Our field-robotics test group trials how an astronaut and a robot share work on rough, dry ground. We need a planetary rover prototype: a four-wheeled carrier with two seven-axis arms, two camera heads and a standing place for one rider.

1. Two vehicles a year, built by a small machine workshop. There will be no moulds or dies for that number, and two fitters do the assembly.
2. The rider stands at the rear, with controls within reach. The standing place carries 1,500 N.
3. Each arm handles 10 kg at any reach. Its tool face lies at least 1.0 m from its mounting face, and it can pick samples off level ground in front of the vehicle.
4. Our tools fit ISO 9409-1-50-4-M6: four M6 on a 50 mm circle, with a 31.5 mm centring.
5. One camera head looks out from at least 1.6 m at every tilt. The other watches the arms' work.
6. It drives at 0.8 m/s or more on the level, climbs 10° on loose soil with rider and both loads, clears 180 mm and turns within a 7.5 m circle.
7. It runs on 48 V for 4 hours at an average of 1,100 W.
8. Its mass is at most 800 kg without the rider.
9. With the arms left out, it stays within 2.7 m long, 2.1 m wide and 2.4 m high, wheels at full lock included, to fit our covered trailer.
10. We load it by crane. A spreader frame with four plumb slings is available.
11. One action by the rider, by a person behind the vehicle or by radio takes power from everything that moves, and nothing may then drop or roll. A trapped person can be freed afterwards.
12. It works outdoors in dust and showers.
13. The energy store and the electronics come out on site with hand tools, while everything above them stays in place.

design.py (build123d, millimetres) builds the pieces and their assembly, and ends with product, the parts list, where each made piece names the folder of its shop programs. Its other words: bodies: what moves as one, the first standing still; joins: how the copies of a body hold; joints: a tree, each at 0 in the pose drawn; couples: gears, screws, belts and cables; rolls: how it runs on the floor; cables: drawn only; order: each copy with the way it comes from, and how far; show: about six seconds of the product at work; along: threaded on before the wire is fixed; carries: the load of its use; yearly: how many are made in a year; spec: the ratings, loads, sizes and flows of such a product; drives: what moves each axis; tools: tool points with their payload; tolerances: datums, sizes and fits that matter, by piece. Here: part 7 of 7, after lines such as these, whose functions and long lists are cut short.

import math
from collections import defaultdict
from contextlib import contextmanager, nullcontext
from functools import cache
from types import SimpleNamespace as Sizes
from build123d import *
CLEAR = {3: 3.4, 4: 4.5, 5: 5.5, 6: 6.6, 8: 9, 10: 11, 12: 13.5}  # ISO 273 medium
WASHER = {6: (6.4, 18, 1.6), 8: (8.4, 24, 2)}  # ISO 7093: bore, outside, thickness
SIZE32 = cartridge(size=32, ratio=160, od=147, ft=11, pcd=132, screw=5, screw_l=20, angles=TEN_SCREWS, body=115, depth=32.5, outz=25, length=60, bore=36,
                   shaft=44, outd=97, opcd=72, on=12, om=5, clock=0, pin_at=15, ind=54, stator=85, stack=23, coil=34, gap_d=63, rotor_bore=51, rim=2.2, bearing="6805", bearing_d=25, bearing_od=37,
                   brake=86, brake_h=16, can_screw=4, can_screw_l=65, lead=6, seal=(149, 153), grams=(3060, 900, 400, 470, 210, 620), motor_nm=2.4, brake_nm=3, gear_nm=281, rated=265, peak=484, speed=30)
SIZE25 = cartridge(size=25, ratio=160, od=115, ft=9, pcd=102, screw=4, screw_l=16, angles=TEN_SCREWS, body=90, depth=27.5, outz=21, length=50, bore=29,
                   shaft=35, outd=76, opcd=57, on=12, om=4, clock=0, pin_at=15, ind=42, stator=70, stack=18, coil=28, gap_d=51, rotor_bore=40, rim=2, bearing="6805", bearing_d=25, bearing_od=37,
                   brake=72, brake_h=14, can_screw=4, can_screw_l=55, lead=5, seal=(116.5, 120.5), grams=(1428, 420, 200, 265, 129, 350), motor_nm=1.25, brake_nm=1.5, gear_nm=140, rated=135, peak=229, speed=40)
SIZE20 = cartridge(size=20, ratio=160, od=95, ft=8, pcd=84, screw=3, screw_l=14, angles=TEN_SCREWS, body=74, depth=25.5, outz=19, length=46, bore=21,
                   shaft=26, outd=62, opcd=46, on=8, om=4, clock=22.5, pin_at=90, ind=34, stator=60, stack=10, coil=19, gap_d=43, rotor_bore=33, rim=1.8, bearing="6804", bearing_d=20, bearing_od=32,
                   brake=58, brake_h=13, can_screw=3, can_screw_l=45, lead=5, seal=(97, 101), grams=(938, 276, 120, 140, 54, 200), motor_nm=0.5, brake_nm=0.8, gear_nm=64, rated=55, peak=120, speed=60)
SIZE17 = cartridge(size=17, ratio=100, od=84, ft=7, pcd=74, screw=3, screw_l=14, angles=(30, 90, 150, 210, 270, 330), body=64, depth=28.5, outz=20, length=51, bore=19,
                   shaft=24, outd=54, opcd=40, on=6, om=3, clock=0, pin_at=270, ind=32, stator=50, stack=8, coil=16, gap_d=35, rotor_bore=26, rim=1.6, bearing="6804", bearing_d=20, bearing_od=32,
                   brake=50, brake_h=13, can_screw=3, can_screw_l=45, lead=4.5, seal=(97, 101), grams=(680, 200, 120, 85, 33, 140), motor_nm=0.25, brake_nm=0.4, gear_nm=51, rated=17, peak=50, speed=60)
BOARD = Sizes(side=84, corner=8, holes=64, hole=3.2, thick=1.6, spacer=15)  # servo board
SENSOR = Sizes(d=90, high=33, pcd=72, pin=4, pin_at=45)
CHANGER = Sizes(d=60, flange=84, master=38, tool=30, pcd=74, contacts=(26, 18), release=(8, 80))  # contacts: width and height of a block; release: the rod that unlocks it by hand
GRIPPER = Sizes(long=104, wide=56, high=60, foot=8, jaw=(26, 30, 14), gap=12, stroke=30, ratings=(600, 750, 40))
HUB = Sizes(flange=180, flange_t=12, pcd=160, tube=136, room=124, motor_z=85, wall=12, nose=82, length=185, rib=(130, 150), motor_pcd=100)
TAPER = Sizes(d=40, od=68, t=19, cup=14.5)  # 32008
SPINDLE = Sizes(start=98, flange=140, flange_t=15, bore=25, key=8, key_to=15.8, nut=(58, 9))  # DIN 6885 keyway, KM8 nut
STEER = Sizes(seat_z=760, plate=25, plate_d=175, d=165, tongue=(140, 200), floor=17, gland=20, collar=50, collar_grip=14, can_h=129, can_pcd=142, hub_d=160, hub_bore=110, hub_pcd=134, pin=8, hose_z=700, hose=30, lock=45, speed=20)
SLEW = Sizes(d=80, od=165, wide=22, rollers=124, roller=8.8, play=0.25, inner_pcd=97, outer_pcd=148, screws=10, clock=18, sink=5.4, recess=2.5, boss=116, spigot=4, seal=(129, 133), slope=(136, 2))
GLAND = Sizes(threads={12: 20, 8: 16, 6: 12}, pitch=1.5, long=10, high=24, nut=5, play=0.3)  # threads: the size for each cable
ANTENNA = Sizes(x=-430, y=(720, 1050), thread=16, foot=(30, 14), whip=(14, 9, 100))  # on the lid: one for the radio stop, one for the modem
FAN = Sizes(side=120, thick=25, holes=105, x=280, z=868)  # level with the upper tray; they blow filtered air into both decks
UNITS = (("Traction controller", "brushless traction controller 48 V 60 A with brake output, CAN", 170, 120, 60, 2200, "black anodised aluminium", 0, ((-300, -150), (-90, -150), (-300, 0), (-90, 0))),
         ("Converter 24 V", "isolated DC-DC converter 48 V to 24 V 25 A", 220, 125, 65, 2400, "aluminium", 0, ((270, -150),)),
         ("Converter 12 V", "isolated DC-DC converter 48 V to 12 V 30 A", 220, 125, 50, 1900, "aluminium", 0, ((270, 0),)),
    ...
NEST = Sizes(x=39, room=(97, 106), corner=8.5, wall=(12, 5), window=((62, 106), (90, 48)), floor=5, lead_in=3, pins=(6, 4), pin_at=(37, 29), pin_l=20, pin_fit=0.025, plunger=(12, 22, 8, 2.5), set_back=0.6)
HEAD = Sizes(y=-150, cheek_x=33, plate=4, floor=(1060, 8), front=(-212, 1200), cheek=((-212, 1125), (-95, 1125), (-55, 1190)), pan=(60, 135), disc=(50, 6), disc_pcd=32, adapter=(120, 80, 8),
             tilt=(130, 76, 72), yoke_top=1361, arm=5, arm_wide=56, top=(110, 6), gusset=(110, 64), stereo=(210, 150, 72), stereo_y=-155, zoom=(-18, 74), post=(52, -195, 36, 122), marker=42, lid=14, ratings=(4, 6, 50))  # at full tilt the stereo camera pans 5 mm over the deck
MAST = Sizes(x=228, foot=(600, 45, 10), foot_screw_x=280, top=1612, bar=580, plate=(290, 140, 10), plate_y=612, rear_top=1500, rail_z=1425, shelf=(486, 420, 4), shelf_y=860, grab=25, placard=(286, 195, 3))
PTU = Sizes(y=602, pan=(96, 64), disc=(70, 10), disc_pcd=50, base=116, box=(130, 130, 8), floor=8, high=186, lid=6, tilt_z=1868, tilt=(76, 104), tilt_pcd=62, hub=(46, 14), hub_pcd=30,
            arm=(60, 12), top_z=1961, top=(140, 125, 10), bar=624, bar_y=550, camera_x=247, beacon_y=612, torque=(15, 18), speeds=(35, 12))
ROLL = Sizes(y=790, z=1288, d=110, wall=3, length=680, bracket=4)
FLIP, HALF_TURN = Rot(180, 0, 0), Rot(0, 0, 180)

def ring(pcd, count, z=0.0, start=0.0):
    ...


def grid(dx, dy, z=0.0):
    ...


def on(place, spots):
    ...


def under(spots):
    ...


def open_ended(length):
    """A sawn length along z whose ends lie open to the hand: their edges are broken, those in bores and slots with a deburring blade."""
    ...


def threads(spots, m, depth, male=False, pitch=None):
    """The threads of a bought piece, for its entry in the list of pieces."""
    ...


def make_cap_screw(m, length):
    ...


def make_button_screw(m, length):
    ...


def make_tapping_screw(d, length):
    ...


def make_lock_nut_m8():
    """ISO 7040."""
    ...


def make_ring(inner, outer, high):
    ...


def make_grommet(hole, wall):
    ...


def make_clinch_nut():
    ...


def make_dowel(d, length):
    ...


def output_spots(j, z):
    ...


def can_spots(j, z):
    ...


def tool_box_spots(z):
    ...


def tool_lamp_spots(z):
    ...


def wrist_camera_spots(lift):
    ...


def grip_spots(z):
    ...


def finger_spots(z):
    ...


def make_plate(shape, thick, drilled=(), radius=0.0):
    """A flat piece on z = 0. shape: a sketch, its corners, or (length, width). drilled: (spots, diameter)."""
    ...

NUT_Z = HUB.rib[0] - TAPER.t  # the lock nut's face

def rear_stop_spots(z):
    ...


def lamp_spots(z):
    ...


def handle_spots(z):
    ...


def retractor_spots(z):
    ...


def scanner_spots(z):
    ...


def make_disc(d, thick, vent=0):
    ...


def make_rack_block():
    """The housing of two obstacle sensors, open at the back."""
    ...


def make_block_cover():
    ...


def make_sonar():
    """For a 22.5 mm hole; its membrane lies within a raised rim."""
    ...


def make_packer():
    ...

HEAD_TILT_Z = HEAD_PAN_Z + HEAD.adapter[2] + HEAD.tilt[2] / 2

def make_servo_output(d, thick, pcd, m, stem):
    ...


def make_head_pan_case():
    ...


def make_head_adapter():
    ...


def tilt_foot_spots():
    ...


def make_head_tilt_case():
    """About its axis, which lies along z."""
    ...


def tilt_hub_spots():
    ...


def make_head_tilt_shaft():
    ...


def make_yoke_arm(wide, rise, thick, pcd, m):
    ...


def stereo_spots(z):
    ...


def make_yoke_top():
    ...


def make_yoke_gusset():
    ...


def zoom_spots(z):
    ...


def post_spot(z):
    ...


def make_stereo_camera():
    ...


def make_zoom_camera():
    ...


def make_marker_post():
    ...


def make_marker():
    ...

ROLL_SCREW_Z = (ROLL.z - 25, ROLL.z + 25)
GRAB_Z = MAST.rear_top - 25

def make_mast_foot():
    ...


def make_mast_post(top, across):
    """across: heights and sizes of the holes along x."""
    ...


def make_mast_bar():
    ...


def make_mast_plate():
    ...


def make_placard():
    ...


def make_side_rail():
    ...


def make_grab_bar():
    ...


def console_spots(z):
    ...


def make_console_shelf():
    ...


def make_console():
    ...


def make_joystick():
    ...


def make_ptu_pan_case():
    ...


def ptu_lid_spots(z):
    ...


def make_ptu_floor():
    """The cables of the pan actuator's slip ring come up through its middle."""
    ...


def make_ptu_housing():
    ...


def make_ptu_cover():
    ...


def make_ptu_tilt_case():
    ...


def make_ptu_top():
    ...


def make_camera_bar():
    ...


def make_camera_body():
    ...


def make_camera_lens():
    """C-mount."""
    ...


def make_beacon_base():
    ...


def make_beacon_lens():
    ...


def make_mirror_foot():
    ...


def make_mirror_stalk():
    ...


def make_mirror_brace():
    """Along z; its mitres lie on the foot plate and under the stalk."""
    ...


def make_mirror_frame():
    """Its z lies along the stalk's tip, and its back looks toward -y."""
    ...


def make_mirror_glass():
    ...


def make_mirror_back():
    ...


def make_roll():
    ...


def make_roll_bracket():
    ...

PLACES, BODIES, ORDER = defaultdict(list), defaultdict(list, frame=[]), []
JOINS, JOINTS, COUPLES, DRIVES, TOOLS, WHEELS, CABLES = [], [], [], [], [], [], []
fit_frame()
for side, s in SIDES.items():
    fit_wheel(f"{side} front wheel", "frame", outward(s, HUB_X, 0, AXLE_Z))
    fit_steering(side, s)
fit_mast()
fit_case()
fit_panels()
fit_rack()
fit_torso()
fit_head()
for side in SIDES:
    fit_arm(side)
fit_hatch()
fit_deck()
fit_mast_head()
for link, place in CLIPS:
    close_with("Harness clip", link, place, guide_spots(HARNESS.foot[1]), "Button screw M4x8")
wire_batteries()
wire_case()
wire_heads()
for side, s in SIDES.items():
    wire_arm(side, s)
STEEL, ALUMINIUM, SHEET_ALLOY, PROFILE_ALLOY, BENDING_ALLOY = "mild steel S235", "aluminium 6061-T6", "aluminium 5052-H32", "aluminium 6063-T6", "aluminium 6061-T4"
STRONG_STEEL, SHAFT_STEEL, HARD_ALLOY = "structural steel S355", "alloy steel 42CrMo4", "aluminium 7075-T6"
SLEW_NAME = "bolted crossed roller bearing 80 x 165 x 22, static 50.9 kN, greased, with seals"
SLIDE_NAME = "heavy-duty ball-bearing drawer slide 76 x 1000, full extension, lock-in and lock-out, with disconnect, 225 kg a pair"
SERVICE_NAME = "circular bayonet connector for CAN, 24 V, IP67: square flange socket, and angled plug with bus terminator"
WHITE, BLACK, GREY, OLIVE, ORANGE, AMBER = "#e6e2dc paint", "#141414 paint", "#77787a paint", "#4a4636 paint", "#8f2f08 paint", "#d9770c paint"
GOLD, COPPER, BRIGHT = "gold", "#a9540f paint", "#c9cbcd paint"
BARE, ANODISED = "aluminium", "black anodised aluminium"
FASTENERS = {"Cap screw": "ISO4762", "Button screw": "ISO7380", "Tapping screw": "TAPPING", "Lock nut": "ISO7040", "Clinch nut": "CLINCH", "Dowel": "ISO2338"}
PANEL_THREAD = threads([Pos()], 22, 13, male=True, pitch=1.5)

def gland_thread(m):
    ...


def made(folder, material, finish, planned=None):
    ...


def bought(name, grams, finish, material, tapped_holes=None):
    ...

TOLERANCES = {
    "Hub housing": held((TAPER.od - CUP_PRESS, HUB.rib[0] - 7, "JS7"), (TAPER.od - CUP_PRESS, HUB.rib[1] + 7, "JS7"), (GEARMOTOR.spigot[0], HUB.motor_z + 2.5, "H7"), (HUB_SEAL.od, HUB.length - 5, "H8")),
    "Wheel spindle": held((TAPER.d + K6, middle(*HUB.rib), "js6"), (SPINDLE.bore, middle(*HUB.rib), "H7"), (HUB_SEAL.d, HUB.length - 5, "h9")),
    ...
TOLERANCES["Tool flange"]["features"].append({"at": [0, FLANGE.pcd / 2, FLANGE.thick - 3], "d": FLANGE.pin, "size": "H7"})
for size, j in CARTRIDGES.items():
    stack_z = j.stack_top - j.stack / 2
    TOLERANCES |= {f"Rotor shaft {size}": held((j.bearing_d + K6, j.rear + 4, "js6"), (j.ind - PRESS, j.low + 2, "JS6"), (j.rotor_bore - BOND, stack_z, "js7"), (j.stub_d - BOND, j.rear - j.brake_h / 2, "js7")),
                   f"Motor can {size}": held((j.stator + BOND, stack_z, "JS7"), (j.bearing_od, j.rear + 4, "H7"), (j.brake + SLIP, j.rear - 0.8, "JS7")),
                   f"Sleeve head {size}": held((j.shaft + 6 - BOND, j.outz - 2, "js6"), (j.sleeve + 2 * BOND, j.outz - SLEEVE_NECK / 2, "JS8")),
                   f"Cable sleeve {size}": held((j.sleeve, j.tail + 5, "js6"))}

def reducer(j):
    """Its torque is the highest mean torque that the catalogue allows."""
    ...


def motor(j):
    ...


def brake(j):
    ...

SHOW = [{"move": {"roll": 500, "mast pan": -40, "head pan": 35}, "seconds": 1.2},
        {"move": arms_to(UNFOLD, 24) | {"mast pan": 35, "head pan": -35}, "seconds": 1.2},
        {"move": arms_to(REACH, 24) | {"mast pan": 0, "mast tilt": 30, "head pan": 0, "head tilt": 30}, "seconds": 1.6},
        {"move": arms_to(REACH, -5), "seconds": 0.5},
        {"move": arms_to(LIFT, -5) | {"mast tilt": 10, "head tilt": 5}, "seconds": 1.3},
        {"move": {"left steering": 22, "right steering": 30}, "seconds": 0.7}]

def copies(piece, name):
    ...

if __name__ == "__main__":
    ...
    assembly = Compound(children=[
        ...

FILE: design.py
        *copies(make_rack_block(), "Rack block"),  # Rack block
        *copies(make_block_cover(), "Block cover"),  # Block cover
        *copies(make_sonar(), "Obstacle sensor"),  # Obstacle sensor
        *copies(make_packer(), "Rack packer"),  # Rack packer
        *copies(make_head_pan_case(), "Head pan servo"),  # Head pan servo
        *copies(make_servo_output(*HEAD.disc, HEAD.disc_pcd, 4, 20), "Head pan servo output"),  # Head pan servo output
        *copies(make_head_tilt_case(), "Head tilt servo"),  # Head tilt servo
        *copies(make_head_tilt_shaft(), "Head tilt servo output"),  # Head tilt servo output
        *copies(make_head_adapter(), "Head adapter"),  # Head adapter
        *copies(make_yoke_top(), "Head yoke top"),  # Head yoke top
        *copies(make_yoke_arm(HEAD.arm_wide, HEAD.yoke_top - HEAD_TILT_Z, HEAD.arm, HEAD.disc_pcd + 4, 4), "Head yoke arm"),  # Head yoke arm
        *copies(make_yoke_gusset(), "Head yoke gusset"),  # Head yoke gusset
        *copies(make_stereo_camera(), "Stereo camera"),  # Stereo camera
        *copies(make_zoom_camera(), "Zoom camera"),  # Zoom camera
        *copies(make_marker_post(), "Marker post"),  # Marker post
        *copies(make_marker(), "Marker"),  # Marker
        *copies(make_mast_foot(), "Mast foot"),  # Mast foot
        *copies(make_mast_post(MAST.top, [(z, 6) for z in ROLL_SCREW_Z]), "Front mast post"),  # Front mast post
        *copies(open_ended(make_mast_post(MAST.rear_top, [(GRAB_Z, CLEAR[8])])), "Rear mast post"),  # Rear mast post
        *copies(make_side_rail(), "Mast side rail"),  # Mast side rail
        *copies(open_ended(make_mast_bar()), "Mast bar"),  # Mast bar
        *copies(make_mast_plate(), "Mast plate"),  # Mast plate
        *copies(make_placard(), "Placard"),  # Placard
        *copies(make_grab_bar(), "Grab bar"),  # Grab bar
        *copies(make_roll(), "Foil roll"),  # Foil roll
        *copies(make_disc(ROLL.d, ROLL.wall, vent=6), "Roll end"),  # Roll end
        *copies(make_roll_bracket(), "Roll bracket"),  # Roll bracket
        *copies(make_console_shelf(), "Console shelf"),  # Console shelf
        *copies(make_console(), "Console"),  # Console
        *copies(make_joystick(), "Joystick"),  # Joystick
        *copies(make_mirror_foot(), "Mirror foot"),  # Mirror foot
        *copies(make_mirror_stalk(), "Mirror stalk"),  # Mirror stalk
        *copies(make_mirror_brace(), "Mirror brace"),  # Mirror brace
        *copies(make_mirror_back(), "Mirror"),  # Mirror
        *copies(make_mirror_frame(), "Mirror frame"),  # Mirror frame
        *copies(make_mirror_glass(), "Mirror glass"),  # Mirror glass
        *copies(make_ptu_pan_case(), "Mast pan actuator"),  # Mast pan actuator
        *copies(make_servo_output(*PTU.disc, PTU.disc_pcd, 5, 20), "Mast pan actuator output"),  # Mast pan actuator output
        *copies(make_ptu_tilt_case(), "Mast tilt actuator"),  # Mast tilt actuator
        *copies(make_servo_output(*PTU.hub, PTU.hub_pcd, 5, 20), "Mast tilt actuator output"),  # Mast tilt actuator output
        *copies(make_ptu_floor(), "Tilt housing floor"),  # Tilt housing floor
        *copies(make_ptu_housing(), "Tilt housing"),  # Tilt housing
        *copies(make_ptu_cover(), "Tilt housing cover"),  # Tilt housing cover
        *copies(make_plate(PTU.box[:2], PTU.lid, [(ptu_lid_spots(0), CLEAR[4])]), "Tilt housing lid"),  # Tilt housing lid
        *copies(make_ptu_top(), "Tilt bracket top"),  # Tilt bracket top
        *copies(make_yoke_arm(PTU.arm[0], PTU.top_z - PTU.tilt_z, PTU.arm[1], PTU.hub_pcd, 5), "Tilt bracket arm"),  # Tilt bracket arm
        *copies(open_ended(make_camera_bar()), "Camera bar"),  # Camera bar
        *copies(make_beacon_base(), "Beacon"),  # Beacon
        *copies(make_beacon_lens(), "Beacon lens"),  # Beacon lens
        *copies(make_camera_body(), "Mast camera"),  # Mast camera
        *copies(make_camera_lens(), "Mast camera lens"),  # Mast camera lens
        *copies(make_ring(*WASHER[6]), "Washer M6"),  # Washer M6
        *copies(make_ring(*WASHER[8]), "Washer M8"),  # Washer M8
        *copies(make_button_screw(3, 8), "Button screw M3x8"),  # Button screw M3x8
        *copies(make_button_screw(4, 8), "Button screw M4x8"),  # Button screw M4x8
        *copies(make_button_screw(4, 10), "Button screw M4x10"),  # Button screw M4x10
        *copies(make_button_screw(4, 12), "Button screw M4x12"),  # Button screw M4x12
        *copies(make_button_screw(4, 35), "Button screw M4x35"),  # Button screw M4x35
        *copies(make_button_screw(5, 8), "Button screw M5x8"),  # Button screw M5x8
        *copies(make_button_screw(5, 12), "Button screw M5x12"),  # Button screw M5x12
        *copies(make_button_screw(6, 10), "Button screw M6x10"),  # Button screw M6x10
        *copies(make_button_screw(6, 12), "Button screw M6x12"),  # Button screw M6x12
        *copies(make_button_screw(6, 16), "Button screw M6x16"),  # Button screw M6x16
        *copies(make_button_screw(6, 20), "Button screw M6x20"),  # Button screw M6x20
        *copies(make_button_screw(8, 16), "Button screw M8x16"),  # Button screw M8x16
        *copies(make_button_screw(8, 25), "Button screw M8x25"),  # Button screw M8x25
        *copies(make_cap_screw(3, 10), "Cap screw M3x10"),  # Cap screw M3x10
        *copies(make_cap_screw(3, 14), "Cap screw M3x14"),  # Cap screw M3x14
        *copies(make_cap_screw(3, 30), "Cap screw M3x30"),  # Cap screw M3x30
        *copies(make_cap_screw(3, 45), "Cap screw M3x45"),  # Cap screw M3x45
        *copies(make_cap_screw(4, 8), "Cap screw M4x8"),  # Cap screw M4x8
        *copies(make_cap_screw(4, 14), "Cap screw M4x14"),  # Cap screw M4x14
        *copies(make_cap_screw(4, 16), "Cap screw M4x16"),  # Cap screw M4x16
        *copies(make_cap_screw(4, 20), "Cap screw M4x20"),  # Cap screw M4x20
        *copies(make_cap_screw(4, 55), "Cap screw M4x55"),  # Cap screw M4x55
        *copies(make_cap_screw(4, 65), "Cap screw M4x65"),  # Cap screw M4x65
        *copies(make_cap_screw(5, 12), "Cap screw M5x12"),  # Cap screw M5x12
        *copies(make_cap_screw(5, 16), "Cap screw M5x16"),  # Cap screw M5x16
        *copies(make_cap_screw(5, 20), "Cap screw M5x20"),  # Cap screw M5x20
        *copies(make_cap_screw(5, 25), "Cap screw M5x25"),  # Cap screw M5x25
        *copies(make_cap_screw(5, 30), "Cap screw M5x30"),  # Cap screw M5x30
        *copies(make_cap_screw(5, 35), "Cap screw M5x35"),  # Cap screw M5x35
        *copies(make_cap_screw(6, 16), "Cap screw M6x16"),  # Cap screw M6x16
        *copies(make_cap_screw(6, 20), "Cap screw M6x20"),  # Cap screw M6x20
        *copies(make_cap_screw(6, 35), "Cap screw M6x35"),  # Cap screw M6x35
        *copies(make_cap_screw(6, 45), "Cap screw M6x45"),  # Cap screw M6x45
        *copies(make_cap_screw(6, 80), "Cap screw M6x80"),  # Cap screw M6x80
        *copies(make_cap_screw(8, 20), "Cap screw M8x20"),  # Cap screw M8x20
        *copies(make_cap_screw(8, 25), "Cap screw M8x25"),  # Cap screw M8x25
        *copies(make_cap_screw(8, 50), "Cap screw M8x50"),  # Cap screw M8x50
        *copies(make_cap_screw(8, 60), "Cap screw M8x60"),  # Cap screw M8x60
        *copies(make_cap_screw(8, 65), "Cap screw M8x65"),  # Cap screw M8x65
        *copies(make_cap_screw(10, 25), "Cap screw M10x25"),  # Cap screw M10x25
        *copies(make_cap_screw(10, 30), "Cap screw M10x30"),  # Cap screw M10x30
        *copies(make_cap_screw(10, 35), "Cap screw M10x35"),  # Cap screw M10x35
        *copies(make_dowel(3, 10), "Dowel 3x10"),  # Dowel 3x10
        *copies(make_dowel(4, 10), "Dowel 4x10"),  # Dowel 4x10
        *copies(make_dowel(4, 12), "Dowel 4x12"),  # Dowel 4x12
        *copies(make_dowel(4, 20), "Dowel 4x20"),  # Dowel 4x20
        *copies(make_dowel(5, 10), "Dowel 5x10"),  # Dowel 5x10
        *copies(make_dowel(5, 12), "Dowel 5x12"),  # Dowel 5x12
        *copies(make_dowel(5, 16), "Dowel 5x16"),  # Dowel 5x16
        *copies(make_dowel(5, 30), "Dowel 5x30"),  # Dowel 5x30
        *copies(make_dowel(6, 16), "Dowel 6x16"),  # Dowel 6x16
        *copies(make_dowel(8, 20), "Dowel 8x20"),  # Dowel 8x20
        *copies(make_dowel(8, 28), "Dowel 8x28"),  # Dowel 8x28
        *copies(make_dowel(16, 50), "Dowel 16x50"),  # Dowel 16x50
        *copies(make_grommet(10, 1), "Grommet 10x1"),  # Grommet 10x1
        *copies(make_grommet(10, 3), "Grommet 10x3"),  # Grommet 10x3
        *copies(make_grommet(10, 6), "Grommet 10x6"),  # Grommet 10x6
        *copies(make_grommet(16, 8), "Grommet 16x8"),  # Grommet 16x8
        *copies(make_grommet(14, 2), "Grommet 14x2"),  # Grommet 14x2
        *copies(make_grommet(14, 3), "Grommet 14x3"),  # Grommet 14x3
        *copies(make_grommet(26, 8), "Grommet 26x8"),  # Grommet 26x8
        *copies(make_grommet(40, 3), "Grommet 40x3"),  # Grommet 40x3
        *copies(make_grommet(44, 5), "Grommet 44x5"),  # Grommet 44x5
        *copies(make_lock_nut_m8(), "Lock nut M8"),  # Lock nut M8
        *copies(make_clinch_nut(), "Clinch nut M4"),  # Clinch nut M4
        *copies(make_tapping_screw(2.9, 9.5), "Tapping screw 2.9x9.5"),  # Tapping screw 2.9x9.5
        *copies(make_tapping_screw(2.9, 13), "Tapping screw 2.9x13"),  # Tapping screw 2.9x13
    ])

product = {
    "name": "Dual-arm planetary rover prototype",
    "yearly": 2,
    "pieces": {
        # frame
        "Front axle": made("front_axle", STEEL, COPPER),
        "Axle end": made("axle_end", STEEL, COPPER),
        "Eye block": made("eye_block", STEEL, COPPER),
        "Front rail": made("front_rail", STEEL, BLACK),
        "Middle rail": made("middle_rail", STEEL, BLACK),
        "Rear rail": made("rear_rail", STEEL, BLACK),
        "Cross member": made("cross_member", STEEL, BRIGHT),
        "Cross member cap": made("cross_member_cap", STEEL, BRIGHT),
        "Platform bearer": made("platform_bearer", STEEL, BLACK),
        "Outrigger": made("outrigger", STEEL, BLACK),
        "Front pedestal post": made("front_pedestal_post", STEEL, BLACK),
        "Rear pedestal post": made("rear_pedestal_post", STEEL, BLACK),
        "Pedestal top": made("pedestal_top", STEEL, COPPER),
        "Battery floor": made("battery_floor", STEEL, BLACK),
        "Slide bearer": made("slide_bearer", STEEL, BLACK),
        "Well end sheet": made("well_end_sheet", STEEL, BLACK),
        "Case post": made("case_post", STEEL, BLACK),
        "Case cross rail": made("case_cross_rail", STEEL, BLACK),
        "Case side rail": made("case_side_rail", STEEL, BLACK),
        "Case middle rail": made("case_middle_rail", STEEL, BLACK),
        "Door rail": made("door_rail", ALUMINIUM, BLACK),
        "Lower ledge": made("lower_ledge", STEEL, BLACK),
        "Upper ledge": made("upper_ledge", STEEL, BLACK),
        "Sill": made("sill", STEEL, BRIGHT),
        "Step plate": made("step_plate", STEEL, BRIGHT),
        "Upright": made("upright", STEEL, BRIGHT),
        "Upright strut": made("upright_strut", STEEL, GREY),
        "Upright cap": made("upright_cap", STEEL, BRIGHT),
        "Upright gusset": made("upright_gusset", STEEL, COPPER),
        "Steering arm": made("steering_arm", STEEL, BRIGHT),
        "Steering plate": made("steering_plate", STRONG_STEEL, BRIGHT),

        "Lock block": made("lock_block", STEEL, BRIGHT),
        "Rack cheek": made("rack_cheek", STEEL, BRIGHT),
        "Charger shelf": made("charger_shelf", STEEL, BLACK),
        "Platform": made("platform", SHEET_ALLOY, BARE),
        "Foot guard": made("foot_guard", SHEET_ALLOY, BARE),
        "Toe hoop": made("toe_hoop", BENDING_ALLOY, BARE),
        "Rear stop bracket": made("rear_stop_bracket", SHEET_ALLOY, BARE),
        "Rear stop box": bought("emergency stop button in its own housing, 40 mm head, twist release, 2 NC, IP65", 180, "yellow plastic", "PC", threads(under(rear_stop_spots(0)), 5, 12)),
        "Rear stop head": bought("emergency stop button in its own housing, 40 mm head, twist release, 2 NC, IP65", 30, "red plastic", "PA6"),
        "Eye bolt M16": bought("lifting eye M16 to DIN 580, 700 kg, zinc-plated", 273, "zinc steel", "steel", threads([Pos()], 16, 27, male=True)),
        "Eye bolt M12": bought("lifting eye M12 to DIN 580, 340 kg, zinc-plated", 170, "zinc steel", "steel", threads([Pos()], 12, 20.5, male=True)),
        # wheels and steering
        "Hub housing": made("hub_housing", ALUMINIUM, BARE),
        "Wheel spindle": made("wheel_spindle", SHAFT_STEEL, "blackened steel", threads([Pos(0, 0, NUT_Z - 1)], TAPER.d, NUT_Z - 1 - SPINDLE.start, male=True, pitch=1.5)),
        "Wheel bearing cup": bought("taper roller bearing 32008, 40 x 68 x 19", 89, "steel", "steel"),
        "Wheel bearing cone": bought("taper roller bearing 32008, 40 x 68 x 19", 181, "steel", "steel"),
        "Hub seal": bought("double-lip mud seal 50 x 72 x 8, nbr", 37, "black rubber", "rubber NBR"),
        "Spindle lock nut": bought("self-locking shaft nut KM8, M40 x 1.5", 85, "steel", "steel", threads([FLIP], TAPER.d, SPINDLE.nut[1], pitch=1.5)),
        "Wheel gearmotor": bought("brushless servo motor 48 V 750 W with gearhead 120 to 1, 260 N m, IP65, with encoder and brake 5 N m", 13500, BLACK, "steel", threads(ring(HUB.motor_pcd, 4, 0, 45), 10, 16)),
        "Wheel gearmotor shaft": bought("brushless servo motor 48 V 750 W with gearhead 120 to 1, 260 N m, IP65, with encoder and brake 5 N m", 420, "steel", "steel"),
        "Rim": bought("all-terrain wheel, knobbed tyre 24.5 x 10-12 on an alloy rim, 4 x 110", 3900, "chrome", "aluminium"),
        "Tyre": bought("all-terrain wheel, knobbed tyre 24.5 x 10-12 on an alloy rim, 4 x 110", 10500, "#26241f rubber", "rubber"),
        "Steering bearing": bought(SLEW_NAME, 1479, "steel", "bearing steel 100Cr6"),
        "Steering bearing inner ring": bought(SLEW_NAME, 1121, "steel", "bearing steel 100Cr6", threads(ring(SLEW.inner_pcd, SLEW.screws, SLEW.wide), 5, SLEW.wide)),
        "Steering dog": made("steering_dog", SHAFT_STEEL, "blackened steel"),
        "Steering collar": made("steering_collar", ALUMINIUM, WHITE),
        "Left steering hub": made("left_steering_hub", HARD_ALLOY, BARE),
        "Right steering hub": made("right_steering_hub", HARD_ALLOY, BARE),
        "Fork head": made("fork_head", STRONG_STEEL, BLACK),
        "Fork leg": made("fork_leg", STRONG_STEEL, BLACK),
        "Hose gland": bought("conduit gland M20 x 1.5 for 30 mm hose, IP67", 25, "black plastic", "PA6", gland_thread(STEER.gland)),
        "Cable gland": bought("cable gland M20 x 1.5, cable 7 to 13 mm, IP68", 12, "black plastic", "PA6", gland_thread(STEER.gland)),
        "Steering can": made("steering_can", ALUMINIUM, WHITE),
        "Steering lid": made("steering_lid", ALUMINIUM, WHITE),
        # joint cartridges
        "Reducer housing 32": bought(reducer(SIZE32), SIZE32.grams[0], "blackened steel", "steel", threads(can_spots(SIZE32, -SIZE32.depth), SIZE32.can_screw, 12)),
        "Reducer output 32": bought(reducer(SIZE32), SIZE32.grams[1], "steel", "steel", threads(output_spots(SIZE32, SIZE32.outz), SIZE32.om, 2.2 * SIZE32.om)),
        "Reducer wave generator 32": bought(reducer(SIZE32), SIZE32.grams[2], "steel", "steel"),
        "Motor stator 32": bought(motor(SIZE32), SIZE32.grams[3], "copper", "steel"),
        "Motor rotor 32": bought(motor(SIZE32), SIZE32.grams[4], "steel", "steel"),
        "Brake 32": bought(brake(SIZE32), SIZE32.grams[5] - 30, "zinc steel", "steel"),
        "Brake disc 32": bought(brake(SIZE32), 30, "blackened steel", "steel"),
        "Encoder reader 32": bought(f"dual absolute magnetic encoder {SIZE32.brake} mm, 5 V, 19 bit, read head with spigot", SIZE32.brake, ANODISED, "aluminium"),
        "Rotor shaft 32": made("rotor_shaft_32", SHAFT_STEEL, "steel"),
        "Motor can 32": made("motor_can_32", ALUMINIUM, BARE),
        "Cable sleeve 32": made("cable_sleeve_32", PROFILE_ALLOY, BARE),
        "Sleeve head 32": made("sleeve_head_32", ALUMINIUM, BARE),
        "Reducer housing 25": bought(reducer(SIZE25), SIZE25.grams[0], "blackened steel", "steel", threads(can_spots(SIZE25, -SIZE25.depth), SIZE25.can_screw, 12)),
        "Reducer output 25": bought(reducer(SIZE25), SIZE25.grams[1], "steel", "steel", threads(output_spots(SIZE25, SIZE25.outz), SIZE25.om, 2.2 * SIZE25.om)),
        "Reducer wave generator 25": bought(reducer(SIZE25), SIZE25.grams[2], "steel", "steel"),
        "Motor stator 25": bought(motor(SIZE25), SIZE25.grams[3], "copper", "steel"),
        "Motor rotor 25": bought(motor(SIZE25), SIZE25.grams[4], "steel", "steel"),
        "Brake 25": bought(brake(SIZE25), SIZE25.grams[5] - 30, "zinc steel", "steel"),
        "Brake disc 25": bought(brake(SIZE25), 30, "blackened steel", "steel"),
        "Encoder reader 25": bought(f"dual absolute magnetic encoder {SIZE25.brake} mm, 5 V, 19 bit, read head with spigot", SIZE25.brake, ANODISED, "aluminium"),
        "Rotor shaft 25": made("rotor_shaft_25", SHAFT_STEEL, "steel"),
        "Motor can 25": made("motor_can_25", ALUMINIUM, BARE),
        "Cable sleeve 25": made("cable_sleeve_25", PROFILE_ALLOY, BARE),
        "Sleeve head 25": made("sleeve_head_25", ALUMINIUM, BARE),
        "Reducer housing 20": bought(reducer(SIZE20), SIZE20.grams[0], "blackened steel", "steel", threads(can_spots(SIZE20, -SIZE20.depth), SIZE20.can_screw, 12)),
        "Reducer output 20": bought(reducer(SIZE20), SIZE20.grams[1], "steel", "steel", threads(output_spots(SIZE20, SIZE20.outz), SIZE20.om, 2.2 * SIZE20.om)),
        "Reducer wave generator 20": bought(reducer(SIZE20), SIZE20.grams[2], "steel", "steel"),
        "Motor stator 20": bought(motor(SIZE20), SIZE20.grams[3], "copper", "steel"),
        "Motor rotor 20": bought(motor(SIZE20), SIZE20.grams[4], "steel", "steel"),
        "Brake 20": bought(brake(SIZE20), SIZE20.grams[5] - 30, "zinc steel", "steel"),
        "Brake disc 20": bought(brake(SIZE20), 30, "blackened steel", "steel"),
        "Encoder reader 20": bought(f"dual absolute magnetic encoder {SIZE20.brake} mm, 5 V, 19 bit, read head with spigot", SIZE20.brake, ANODISED, "aluminium"),
        "Rotor shaft 20": made("rotor_shaft_20", SHAFT_STEEL, "steel"),
        "Motor can 20": made("motor_can_20", ALUMINIUM, BARE),
        "Cable sleeve 20": made("cable_sleeve_20", PROFILE_ALLOY, BARE),
        "Sleeve head 20": made("sleeve_head_20", ALUMINIUM, BARE),
        "Reducer housing 17": bought(reducer(SIZE17), SIZE17.grams[0], "blackened steel", "steel", threads(can_spots(SIZE17, -SIZE17.depth), SIZE17.can_screw, 12)),
        "Reducer output 17": bought(reducer(SIZE17), SIZE17.grams[1], "steel", "steel", threads(output_spots(SIZE17, SIZE17.outz), SIZE17.om, 2.2 * SIZE17.om)),
        "Reducer wave generator 17": bought(reducer(SIZE17), SIZE17.grams[2], "steel", "steel"),
        "Motor stator 17": bought(motor(SIZE17), SIZE17.grams[3], "copper", "steel"),
        "Motor rotor 17": bought(motor(SIZE17), SIZE17.grams[4], "steel", "steel"),
        "Brake 17": bought(brake(SIZE17), SIZE17.grams[5] - 30, "zinc steel", "steel"),
        "Brake disc 17": bought(brake(SIZE17), 30, "blackened steel", "steel"),
        "Encoder reader 17": bought(f"dual absolute magnetic encoder {SIZE17.brake} mm, 5 V, 19 bit, read head with spigot", SIZE17.brake, ANODISED, "aluminium"),
        "Rotor shaft 17": made("rotor_shaft_17", SHAFT_STEEL, "steel"),
        "Motor can 17": made("motor_can_17", ALUMINIUM, BARE),
        "Cable sleeve 17": made("cable_sleeve_17", PROFILE_ALLOY, BARE),
        "Sleeve head 17": made("sleeve_head_17", ALUMINIUM, BARE),
        "Bearing 6805 outer ring": {"bought": "BEARING 6805"},
        "Bearing 6805 inner ring": {"bought": "BEARING 6805"},
        "Rotor encoder ring 24": bought("magnetic encoder ring 24 x 33 x 2.5, push fit", 7, "blackened steel", "steel"),
        "Output encoder ring 20": bought("magnetic encoder ring 20 x 33 x 2.5, push fit", 9, "blackened steel", "steel"),
        "Bearing 6704 outer ring": bought("thin section ball bearing 6704, 20 x 27 x 4", 3, "steel", "steel"),
        "Bearing 6704 inner ring": bought("thin section ball bearing 6704, 20 x 27 x 4", 3, "steel", "steel"),
        "Bearing 6804 outer ring": {"bought": "BEARING 6804"},
        "Bearing 6804 inner ring": {"bought": "BEARING 6804"},
        "Rotor encoder ring 19": bought("magnetic encoder ring 19 x 28 x 2.5, push fit", 7, "blackened steel", "steel"),
        "Output encoder ring 15": bought("magnetic encoder ring 15 x 28 x 2.5, push fit", 9, "blackened steel", "steel"),
        "Bearing 6702 outer ring": bought("thin section ball bearing 6702, 15 x 21 x 4", 2, "steel", "steel"),
        "Bearing 6702 inner ring": bought("thin section ball bearing 6702, 15 x 21 x 4", 2, "steel", "steel"),
        "Face seal 153": bought("axial lip seal 153 x 2.4, nbr", 3, "black rubber", "rubber NBR"),
        "Face seal 133": bought("axial lip seal 133 x 2.4, nbr", 3, "black rubber", "rubber NBR"),
        "Face seal 120.5": bought("axial lip seal 120.5 x 2.4, nbr", 3, "black rubber", "rubber NBR"),
        "Face seal 101": bought("axial lip seal 101 x 2.4, nbr", 3, "black rubber", "rubber NBR"),
        "Servo board": made("servo_board", "FR4", "green plastic"),
        "Board spacer": bought("hexagon standoff M3 x 15, male and female, brass", 4, "brass", "brass", threads([Pos()], 3, 6, male=True) + threads([Pos(0, 0, BOARD.spacer)], 3, 8)),
        # arms
        "Arm base": made("arm_base", ALUMINIUM, WHITE),
        "Left shoulder barrel": made("left_shoulder_barrel", ALUMINIUM, WHITE),
        "Right shoulder barrel": made("right_shoulder_barrel", ALUMINIUM, WHITE),
        "Upper oval case": made("upper_oval_case", ALUMINIUM, WHITE),
        "Upper arm tube": made("upper_arm_tube", ALUMINIUM, WHITE),
        "Upper arm branch": made("upper_arm_branch", ALUMINIUM, WHITE),
        "Elbow tube": made("elbow_tube", ALUMINIUM, WHITE),
        "Elbow branch": made("elbow_branch", ALUMINIUM, WHITE),
        "Elbow oval case": made("elbow_oval_case", ALUMINIUM, WHITE),
        "Forearm tube": made("forearm_tube", ALUMINIUM, WHITE),
        "Forearm branch": made("forearm_branch", ALUMINIUM, WHITE),
        "Wrist foot": made("wrist_foot", ALUMINIUM, WHITE),
        "Wrist oval case": made("wrist_oval_case", ALUMINIUM, WHITE),
        "Wrist tube": made("wrist_tube", ALUMINIUM, WHITE),
        "Wrist branch": made("wrist_branch", ALUMINIUM, WHITE),
        "Stop block": made("stop_block", ALUMINIUM, WHITE),
        "Stop finger": made("stop_finger", ALUMINIUM, WHITE),
        "Barrel cap": made("barrel_cap", SHEET_ALLOY, WHITE),
        "Pod cover": made("pod_cover", SHEET_ALLOY, WHITE),
        "Upper oval cover": made("upper_oval_cover", SHEET_ALLOY, WHITE),
        "Elbow oval cover": made("elbow_oval_cover", SHEET_ALLOY, WHITE),
        "Wrist oval cover": made("wrist_oval_cover", SHEET_ALLOY, WHITE),
        "Upper arm cap": made("upper_arm_cap", SHEET_ALLOY, WHITE),
        "Forearm cap": made("forearm_cap", SHEET_ALLOY, WHITE),
        "Elbow cap": made("elbow_cap", SHEET_ALLOY, WHITE),
        "Wrist cap": made("wrist_cap", SHEET_ALLOY, WHITE),
        "Left upper oval cover": made("left_upper_oval_cover", SHEET_ALLOY, WHITE),
        "Left elbow oval cover": made("left_elbow_oval_cover", SHEET_ALLOY, WHITE),
        "Right elbow cap": made("right_elbow_cap", SHEET_ALLOY, WHITE),
        "Harness clip": bought("conduit guide ring, bore 24, with foot 28 x 28 for two M4 screws", 6, "black plastic", "PA6"),
        "Harness anchor": made("harness_anchor", SHEET_ALLOY, ANODISED),
        "Harness clamp": bought("rubber-lined cable clamp for 18 mm, steel band 12 x 0.8, long foot for M5", 7.3, "zinc steel", "steel"),
        "Harness clamp liner": bought("rubber-lined cable clamp for 18 mm, steel band 12 x 0.8, long foot for M5", 1.9, "black rubber", "rubber EPDM"),
        "Shoulder pod": made("shoulder_pod", "PA12", "white plastic"),
        "Pod sleeve": bought("flanged compression limiter M6 x 20", 5, "zinc steel", "steel"),
        # tools
        "Tool flange": made("tool_flange", ALUMINIUM, WHITE),
        "Flange dowel": {"bought": "ISO2338 6x12"},
        "Force sensor": bought("six-axis force and torque sensor 660 N, 60 N m, ISO 9409-1-50-4-M6", 600, "#1f3f7a paint", "aluminium", threads(ring(SENSOR.pcd, 4, SENSOR.high), 5, 12)),
        "Tool plate": made("tool_plate", SHEET_ALLOY, BARE),
        "Sensor amplifier": bought("force sensor amplifier 24 V 5 W, CAN", 450, OLIVE, "aluminium", threads(tool_box_spots(0), 5, 12) + threads(wrist_camera_spots(0), 4, 10)),
        "Wrist camera": bought("bullet camera 12 V 2 W with foot", 150, BLACK, "aluminium"),
        "Wrist lamp": bought("LED lamp 24 V 5 W", 110, BLACK, "aluminium", threads(tool_lamp_spots(0), 5, 12)),
        "Wrist lamp lens": bought("LED lamp 24 V 5 W", 4, "clear", "PC"),
        "Tool changer": bought("tool changer 16 kg, spring-locked, 24 V or a rod to unlock, with contact blocks", 330, "chrome", "aluminium"),
        "Tool changer tool side": bought("tool changer 16 kg, spring-locked, 24 V or a rod to unlock, with contact blocks", 220, "steel", "aluminium", threads(grip_spots(CHANGER.tool), 5, 12)),
        "Gripper plate": made("gripper_plate", SHEET_ALLOY, BARE),
        "Gripper": bought("servo gripper 24 V 600 N with encoder, brake and hand release, rack and pinion, 30 mm a jaw", 800, OLIVE, "aluminium"),
        "Gripper jaw": bought("servo gripper 24 V 600 N with encoder, brake and hand release, rack and pinion, 30 mm a jaw", 120, "steel", "steel", threads(finger_spots(GRIPPER.high + GRIPPER.jaw[2]), 4, 10)),
        "Finger": made("finger", HARD_ALLOY, ANODISED),
        "Finger pad": bought("self-adhesive grip pad 30 x 12 x 1.5, nbr", 1, "black rubber", "rubber NBR"),
        # batteries, electronics and panels
        "Battery": bought("lithium iron phosphate battery 12 V 120 Ah, 150 A, with protection for four in series", 13750, "dark grey plastic", "ABS"),
        "Battery drawer": made("battery_drawer", SHEET_ALLOY, BARE),
        "Drawer side": made("drawer_side", SHEET_ALLOY, BARE),
        "Drawer end": made("drawer_end", SHEET_ALLOY, BARE),
        "Drawer handle": bought("bow handle 10 x 100 x 35, M5, steel, 1000 N", 85, "chrome", "steel", threads(under(handle_spots(0)), 5, 10)),
        "Drawer slide": bought(SLIDE_NAME, 3300, "zinc steel", "steel"),
        "Drawer slide runner": bought(SLIDE_NAME, 1400, "zinc steel", "steel"),
        "Battery plug": bought("keyed two-pole battery connector 175 A, shrouded, on a foot", 260, "grey plastic", "PC"),
        "Battery pillar": made("battery_pillar", ALUMINIUM, BARE),
        "Battery kerb": made("battery_kerb", SHEET_ALLOY, BARE),
        "Battery bar": made("battery_bar", STEEL, BLACK),
        "Battery pad": bought("self-adhesive foam strip 40 x 10, closed cell", 45, "black rubber", "foam"),
        "Kerb pad": bought("self-adhesive foam strip 10 x 3, closed cell", 3, "black rubber", "foam"),
        "Power tray": made("power_tray", SHEET_ALLOY, BARE),
        "Computer tray": made("computer_tray", SHEET_ALLOY, BARE),
        "Tray rib": made("tray_rib", PROFILE_ALLOY, BARE),
        **{name: bought(sold_as, grams, finish, "aluminium") for name, sold_as, _, _, _, grams, finish, _, _ in UNITS},
        "Case front panel": made("case_front_panel", SHEET_ALLOY, COPPER),
        "Case rear panel": made("case_rear_panel", SHEET_ALLOY, ORANGE),
        "Gland panel": made("gland_panel", SHEET_ALLOY, ORANGE),
        "Case side panel": made("case_side_panel", SHEET_ALLOY, ORANGE),
        "Case lid": made("case_lid", SHEET_ALLOY, GOLD),
        "Skirt": made("skirt", SHEET_ALLOY, WHITE),
        "Well side sheet": made("well_side_sheet", SHEET_ALLOY, BLACK),
        "Upright sheet": made("upright_sheet", SHEET_ALLOY, WHITE),
        "Apron": made("apron", SHEET_ALLOY, GREY),
        "Pedestal front panel": made("pedestal_front_panel", SHEET_ALLOY, COPPER),
        "Pedestal side panel": made("pedestal_side_panel", SHEET_ALLOY, ORANGE),
        "Work lamp": bought("LED work lamp 24 V 20 W", 900, "chrome", "aluminium", threads(under(lamp_spots(0)), 5, 12)),
        "Work lamp window": bought("LED work lamp 24 V 20 W", 35, "#8d8d90 plastic", "PC"),
        "Fan": bought("sealed fan 120 x 120 x 25, 24 V 4 W", 110, "black plastic", "PBT-GF30", threads(grid(FAN.holes, FAN.holes, FAN.thick), 4, FAN.thick)),
        "Fan rotor": bought("sealed fan 120 x 120 x 25, 24 V 4 W", 50, "black plastic", "PBT-GF30"),
        "Filter hood": bought("fan filter hood 150 x 150, IP54, with mat", 150, "grey plastic", "ABS"),
        "Filter mat": bought("fan filter hood 150 x 150, IP54, with mat", 2, "white plastic", "foam"),
        "Case cable entry": bought("membrane cable entry, hole x wall 80x2, IP65", 30, "black rubber", "rubber EPDM"),
        "Torso cable entry": bought("membrane cable entry, hole x wall 80x8, IP65", 55, "black rubber", "rubber EPDM"),
        "Stop button": bought("emergency stop button 22 mm, 40 mm head, twist release, 2 NC", 70, "red plastic", "PA6", PANEL_THREAD),
        "Isolator switch": bought("battery isolator switch 48 V 200 A, 22 mm", 180, "black plastic", "PA6", PANEL_THREAD),
        "Release button": bought("key-operated push button 22 mm, spring return, 2 NO", 60, "yellow plastic", "PA6", PANEL_THREAD),
        "Release selector": bought("coded rotary selector switch 22 mm, 18 positions, 24 V, IP65, with dial", 70, "black plastic", "PA6", PANEL_THREAD),
        "Panel nut": bought("panel nut M22 x 1.5", 4, "black plastic", "PA6", threads([FLIP], 22, 7, pitch=1.5)),
        "Panel gland M12": bought("cable gland M12 x 1.5, cable 3.5 to 7 mm, IP68, with sealing ring", 5, "black plastic", "PA6", gland_thread(12)),
        "Panel gland M16": bought("cable gland M16 x 1.5, cable 4.5 to 10 mm, IP68, with sealing ring", 8, "black plastic", "PA6", gland_thread(16)),
        "Panel gland M20": bought("cable gland M20 x 1.5, cable 7 to 13 mm, IP68, with sealing ring", 11, "black plastic", "PA6", gland_thread(20)),
        **{f"Gland nut M{m}": bought(f"gland lock nut M{m} x 1.5", 1.5, "black plastic", "PA6", threads([FLIP], m, GLAND.nut, pitch=GLAND.pitch)) for m in GLAND.threads.values()},
        "Antenna": bought("screw-mount stub antenna 700 to 2700 MHz, M16 x 1.5, IP67, with coaxial lead", 45, "black plastic", "ABS", gland_thread(ANTENNA.thread)),
        "Junction box": bought("junction box IP65 with glands and terminals 48 V 40 A", 450, "chrome", "aluminium"),
        "Charger": bought("lithium iron phosphate battery charger 48 V 15 A, IP65, with its own fused and earthed mains inlet", 3800, "#8a1420 paint", "aluminium"),
        # torso, deck and rack
        "Torso floor": made("torso_floor", SHEET_ALLOY, GOLD),
        "Torso back": made("torso_back", SHEET_ALLOY, GOLD),
        "Torso side": made("torso_side", SHEET_ALLOY, GOLD),
        "Torso chin": made("torso_chin", SHEET_ALLOY, GOLD),
        "Left shoulder plate": made("left_shoulder_plate", SHEET_ALLOY, GOLD),
        "Right shoulder plate": made("right_shoulder_plate", SHEET_ALLOY, GOLD),
        "Torso front": made("torso_front", SHEET_ALLOY, GOLD),
        "Torso top": made("torso_top", SHEET_ALLOY, GOLD),
        "Shoulder backing ring": made("shoulder_backing_ring", SHEET_ALLOY, GOLD),
        "Hatch cover": made("hatch_cover", SHEET_ALLOY, GOLD),
        "Harness retractor": bought("spring retractor 20 N, cord 800 mm, with hose saddle", 380, "black plastic", "PA6", threads(retractor_spots(0), 5, 12)),
        "Arm connector": bought("keyed modular connector 48 V, 3 x 25 A and CAN, IP65, in a surface housing", 320, "grey paint", "aluminium"),
        "Service socket": bought(SERVICE_NAME, 45, "aluminium", "aluminium"),
        "Service plug": bought(SERVICE_NAME, 50, "black plastic", "PA6"),
        "Deck post": made("deck_post", ALUMINIUM, GOLD),
        "Head cheek": made("head_cheek", SHEET_ALLOY, GOLD),
        "Head floor": made("head_floor", SHEET_ALLOY, GOLD),
        "Deck top": made("deck_top", SHEET_ALLOY, WHITE),
        "Deck front rim": made("deck_front_rim", SHEET_ALLOY, WHITE),
        "Deck rear rim": made("deck_rear_rim", SHEET_ALLOY, WHITE),
        "Deck end rim": made("deck_end_rim", SHEET_ALLOY, WHITE),
        "Deck drum": made("deck_drum", SHEET_ALLOY, WHITE),
        "Drum bottom": made("drum_bottom", SHEET_ALLOY, WHITE),
        "Hanger plate": made("hanger_plate", SHEET_ALLOY, BARE),
        "Hanger arm": made("hanger_arm", SHEET_ALLOY, BARE),
        "Hanger hook": made("hanger_hook", SHEET_ALLOY, BARE),
        "Scanner": bought("time-of-flight range camera 24 V 10 W", 1400, BLACK, "aluminium", threads(under(scanner_spots(0)), 5, 12)),
        "Scanner cap": bought("time-of-flight range camera 24 V 10 W", 80, "white plastic", "PC"),
        "Rack leg": made("rack_leg", PROFILE_ALLOY, BARE),
        "Rack rung": made("rack_rung", PROFILE_ALLOY, BARE),
        "Rack bar": made("rack_bar", PROFILE_ALLOY, BARE),
        "Rack plate": made("rack_plate", SHEET_ALLOY, COPPER),
        "Rack side plate": made("rack_side_plate", SHEET_ALLOY, BARE),
        "Tool holster": made("tool_holster", ALUMINIUM, BARE),
        "Nest pin 6": bought("tapered locating pin 6 s6 x 20, hardened and ground", 4, "steel", "steel"),
        "Nest pin 4": bought("tapered locating pin 4 s6 x 20, hardened and ground", 2, "steel", "steel"),
        "Ball plunger": bought("ball plunger M12 x 22, slot, steel, 30 to 55 N", 13, "blackened steel", "steel", threads([Pos()], *NEST.plunger[:2], male=True)),
        "Rack block": made("rack_block", ALUMINIUM, BARE),
        "Block cover": made("block_cover", SHEET_ALLOY, BARE),
        "Obstacle sensor": bought("ultrasonic range sensor 24 V 1 W, 0.15 to 3 m, CAN, IP67, 22 mm", 60, "aluminium", "aluminium", PANEL_THREAD),
        "Rack packer": made("rack_packer", SHEET_ALLOY, BARE),
        # front head
        "Head pan servo": bought("servo actuator 24 V 30 W, 4 N m, with gearbox, slip clutch 6 N m, brake and absolute encoder", 700, OLIVE, "aluminium", threads(under(grid(44, 44, -HEAD.pan[1])), 5, 12)),
        "Head pan servo output": bought("servo actuator 24 V 30 W, 4 N m, with gearbox, slip clutch 6 N m, brake and absolute encoder", 90, BLACK, "steel", threads(ring(HEAD.disc_pcd, 4, HEAD.disc[1], 45), 4, HEAD.disc[1] - 0.3)),
        "Head tilt servo": bought("servo actuator with through shaft 24 V 30 W, 4 N m, with gearbox, slip clutch 6 N m, brake and absolute encoder", 950, OLIVE, "aluminium", threads(tilt_foot_spots(), 5, 12)),
        "Head tilt servo output": bought("servo actuator with through shaft 24 V 30 W, 4 N m, with gearbox, slip clutch 6 N m, brake and absolute encoder", 300, BLACK, "steel", threads(tilt_hub_spots(), 4, HEAD.disc[1] - 0.3)),
        "Head adapter": made("head_adapter", ALUMINIUM, ANODISED),
        "Head yoke top": made("head_yoke_top", SHEET_ALLOY, BLACK),
        "Head yoke arm": made("head_yoke_arm", SHEET_ALLOY, BLACK),
        "Head yoke gusset": made("head_yoke_gusset", SHEET_ALLOY, BLACK),
        "Stereo camera": bought("stereo camera 12 V 4 W, 120 mm base, in a sealed case", 1500, OLIVE, "aluminium", threads(under(on(Pos(0, HEAD.y - HEAD.stereo_y), stereo_spots(0))), 5, 12) + threads(zoom_spots(HEAD.stereo[2]), 4, 10) + threads([post_spot(HEAD.stereo[2])], 8, 16)),
        "Zoom camera": bought("zoom camera 12 V 3 W with foot", 450, BLACK, "aluminium"),
        "Marker post": made("marker_post", ALUMINIUM, ANODISED, threads([Pos(0, 0, -3)], 8, 9, male=True)),
        "Marker": bought("retroreflective tracking marker 42 mm", 25, "#e8e8ec plastic", "ABS"),
        # mast and rider's place
        "Mast foot": made("mast_foot", ALUMINIUM, BARE),
        "Front mast post": made("front_mast_post", PROFILE_ALLOY, BARE),
        "Rear mast post": made("rear_mast_post", PROFILE_ALLOY, BARE),
        "Mast side rail": made("mast_side_rail", PROFILE_ALLOY, BARE),
        "Mast bar": made("mast_bar", PROFILE_ALLOY, BARE),
        "Mast plate": made("mast_plate", SHEET_ALLOY, BARE),
        "Placard": made("placard", SHEET_ALLOY, "#b5a66a paint"),
        "Grab bar": made("grab_bar", ALUMINIUM, BARE),
        "Foil roll": made("foil_roll", ALUMINIUM, AMBER),
        "Roll end": made("roll_end", SHEET_ALLOY, AMBER),
        "Roll bracket": made("roll_bracket", SHEET_ALLOY, AMBER),
        "Console shelf": made("console_shelf", SHEET_ALLOY, BARE),
        "Console": bought("operator panel 12 V 15 W with display, microphone and radio", 3000, "#d8d8d4 paint", "aluminium", threads(under(console_spots(0)), 5, 12)),
        "Joystick": bought("two-axis Hall joystick 5 V, 22 mm", 160, "black plastic", "PA6", PANEL_THREAD),
        "Mirror foot": made("mirror_foot", STEEL, BRIGHT),
        "Mirror stalk": made("mirror_stalk", STRONG_STEEL, BRIGHT),
        "Mirror brace": made("mirror_brace", STRONG_STEEL, BRIGHT),
        "Mirror": bought("rear view mirror 200 x 240 with ball joint and socket for a 14 mm stalk", 150, "#4a3524 plastic", "ABS"),
        "Mirror frame": bought("rear view mirror 200 x 240 with ball joint and socket for a 14 mm stalk", 450, "#b4581a plastic", "ABS"),
        "Mirror glass": bought("rear view mirror 200 x 240 with ball joint and socket for a 14 mm stalk", 205, "chrome", "glass"),
        "Mast pan actuator": bought("pan actuator 24 V 40 W, 15 N m, with worm gearbox, slip clutch 18 N m, brake, absolute encoder and slip ring", 1300, BLACK, "aluminium"),
        "Mast pan actuator output": bought("pan actuator 24 V 40 W, 15 N m, with worm gearbox, slip clutch 18 N m, brake, absolute encoder and slip ring", 350, BLACK, "steel", threads(ring(PTU.disc_pcd, 4, PTU.disc[1], 45), 5, PTU.disc[1] - 0.3)),
        "Mast tilt actuator": bought("tilt actuator 24 V 40 W, 15 N m, with worm gearbox, slip clutch 18 N m, brake and absolute encoder", 1200, BLACK, "aluminium", threads(ring(PTU.tilt_pcd, 4, 0, 45), 4, 12)),
        "Mast tilt actuator output": bought("tilt actuator 24 V 40 W, 15 N m, with worm gearbox, slip clutch 18 N m, brake and absolute encoder", 220, BLACK, "steel", threads(ring(PTU.hub_pcd, 4, PTU.hub[1], 45), 5, PTU.hub[1] - 0.3)),
        "Tilt housing floor": made("tilt_housing_floor", SHEET_ALLOY, BLACK),
        "Tilt housing": made("tilt_housing", ALUMINIUM, BLACK),
        "Tilt housing cover": made("tilt_housing_cover", ALUMINIUM, BLACK),
        "Tilt housing lid": made("tilt_housing_lid", SHEET_ALLOY, BLACK),
        "Tilt bracket top": made("tilt_bracket_top", SHEET_ALLOY, BLACK),
        "Tilt bracket arm": made("tilt_bracket_arm", SHEET_ALLOY, BLACK),
        "Camera bar": made("camera_bar", PROFILE_ALLOY, BARE),
        "Beacon": bought("LED warning beacon 24 V 6 W, amber", 120, "black plastic", "ABS", threads([FLIP], 6, 14)),
        "Beacon lens": bought("LED warning beacon 24 V 6 W, amber", 25, "#f06a08 plastic", "PC"),
        "Mast camera": bought("machine vision camera 12 V 3 W with C-mount lens", 130, "#5a1626 paint", "aluminium", threads(under([Pos(k * 13, 0) for k in (-1, 1)]), 3, 8)),
        "Mast camera lens": bought("machine vision camera 12 V 3 W with C-mount lens", 110, BLACK, "aluminium"),
        # washers
        "Washer M6": bought("large washer ISO7093 M6, 18 x 1.6", 2.8, "zinc steel", "steel"),
        "Washer M8": bought("large washer ISO7093 M8, 24 x 2", 6.2, "zinc steel", "steel"),
        # grommets, screws, nuts and dowels
        **{name: {"bought": f"cable grommet, hole x wall {name.split()[-1]}", "finish": "black rubber", "material": "rubber EPDM"} for name in PLACES if name.startswith("Grommet")},
        **{name: {"bought": f"{standard} {name.split()[-1]}"} for name in PLACES for kind, standard in FASTENERS.items() if name.startswith(kind)},
    },
    "tolerances": TOLERANCES,
    "bodies": dict(BODIES),
    "joins": JOINS,
    "joints": JOINTS,
    "couples": COUPLES,
    "drives": DRIVES,
    "tools": TOOLS,
    "rolls": {"along": [0, -1, 0], "wheels": WHEELS},
    # Rails. 48 V 150 A: four 12 V 120 Ah batteries in series, plug, main fuse and isolator feed the distributor's standing bar and, through two contactors in series, its switched bar. Each way out has a fuse.
    # The standing bar has the charger and the converters for 24 V 25 A and 12 V 30 A. The switched bar has all that moves: traction controllers, arms, steering, and the drive converter for switched 24 V 15 A.
    # The three converters feed the fuse board's bars, and every low-voltage branch starts at a fuse there: 7.5 A for a computer or a gripper, 5 A for head and mast drives, 2 A for the rest. Its couplers add CAN and Ethernet.
    # 12 V: computers, switch, inertial unit, console with its joystick, cameras. 24 V: safety relay, release unit, lamps, beacon, scanner, obstacle sensors, amplifiers with their force sensors.
    # Switched 24 V: fans and tool changers; both grippers, by harness and changer contacts; head and mast actuators, which have their drivers inside, each pair by an 8 mm cable that also serves its cameras.
    # Wheel motors with their brakes and encoders: one 60 A traction controller each, by a 10 mm motor cable, to the rear wheels through junction box and hose.
    # Arm and steering joints: one servo board each (48 V, 12 A peak, a pulsed 24 V for the brake, 5 V for the encoders); one lead from board to motor, brake and encoder.
    # Each arm has three feeds of 4 x 0.75 mm2 and CAN, two cores and two 8.5 A contacts a pole, on 15 A slow fuses: axes 1 and 2 take 9.7 A rated and 17.8 A for a second, 3 and 4 take 6.6 and 11.2, 5 to 7 take 4.7 and 10.6.
    # The four stop buttons and the radio stop go to the safety relay, which drops both contactors: all 26 drives lose their supply, and all brakes fall in. The radio stop and the modem each have an antenna on the lid.
    # To free someone: the joint is chosen at the selector on the rear door. While the release button beside it is held, the release unit puts 24 V 4 A on the dead switched bar, which starts neither a bridge nor the drive converter, and the chosen joint's board shorts its motor's windings and lifts its brake;
    # chosen at the same selector, the traction controllers lift the wheels' brakes for towing. A rod unlocks each changer by hand.
    "cables": CABLES,
    "order": ORDER,
    "show": SHOW,
    "carries": [{"on": ["Platform-1"], "newtons": 1500}],
    "spec": {"grams": 800000, "volts": 48, "watts": 1100, "run_hours": 4, "mates": [["Tool flange-1", "PCD 50"]]},
}
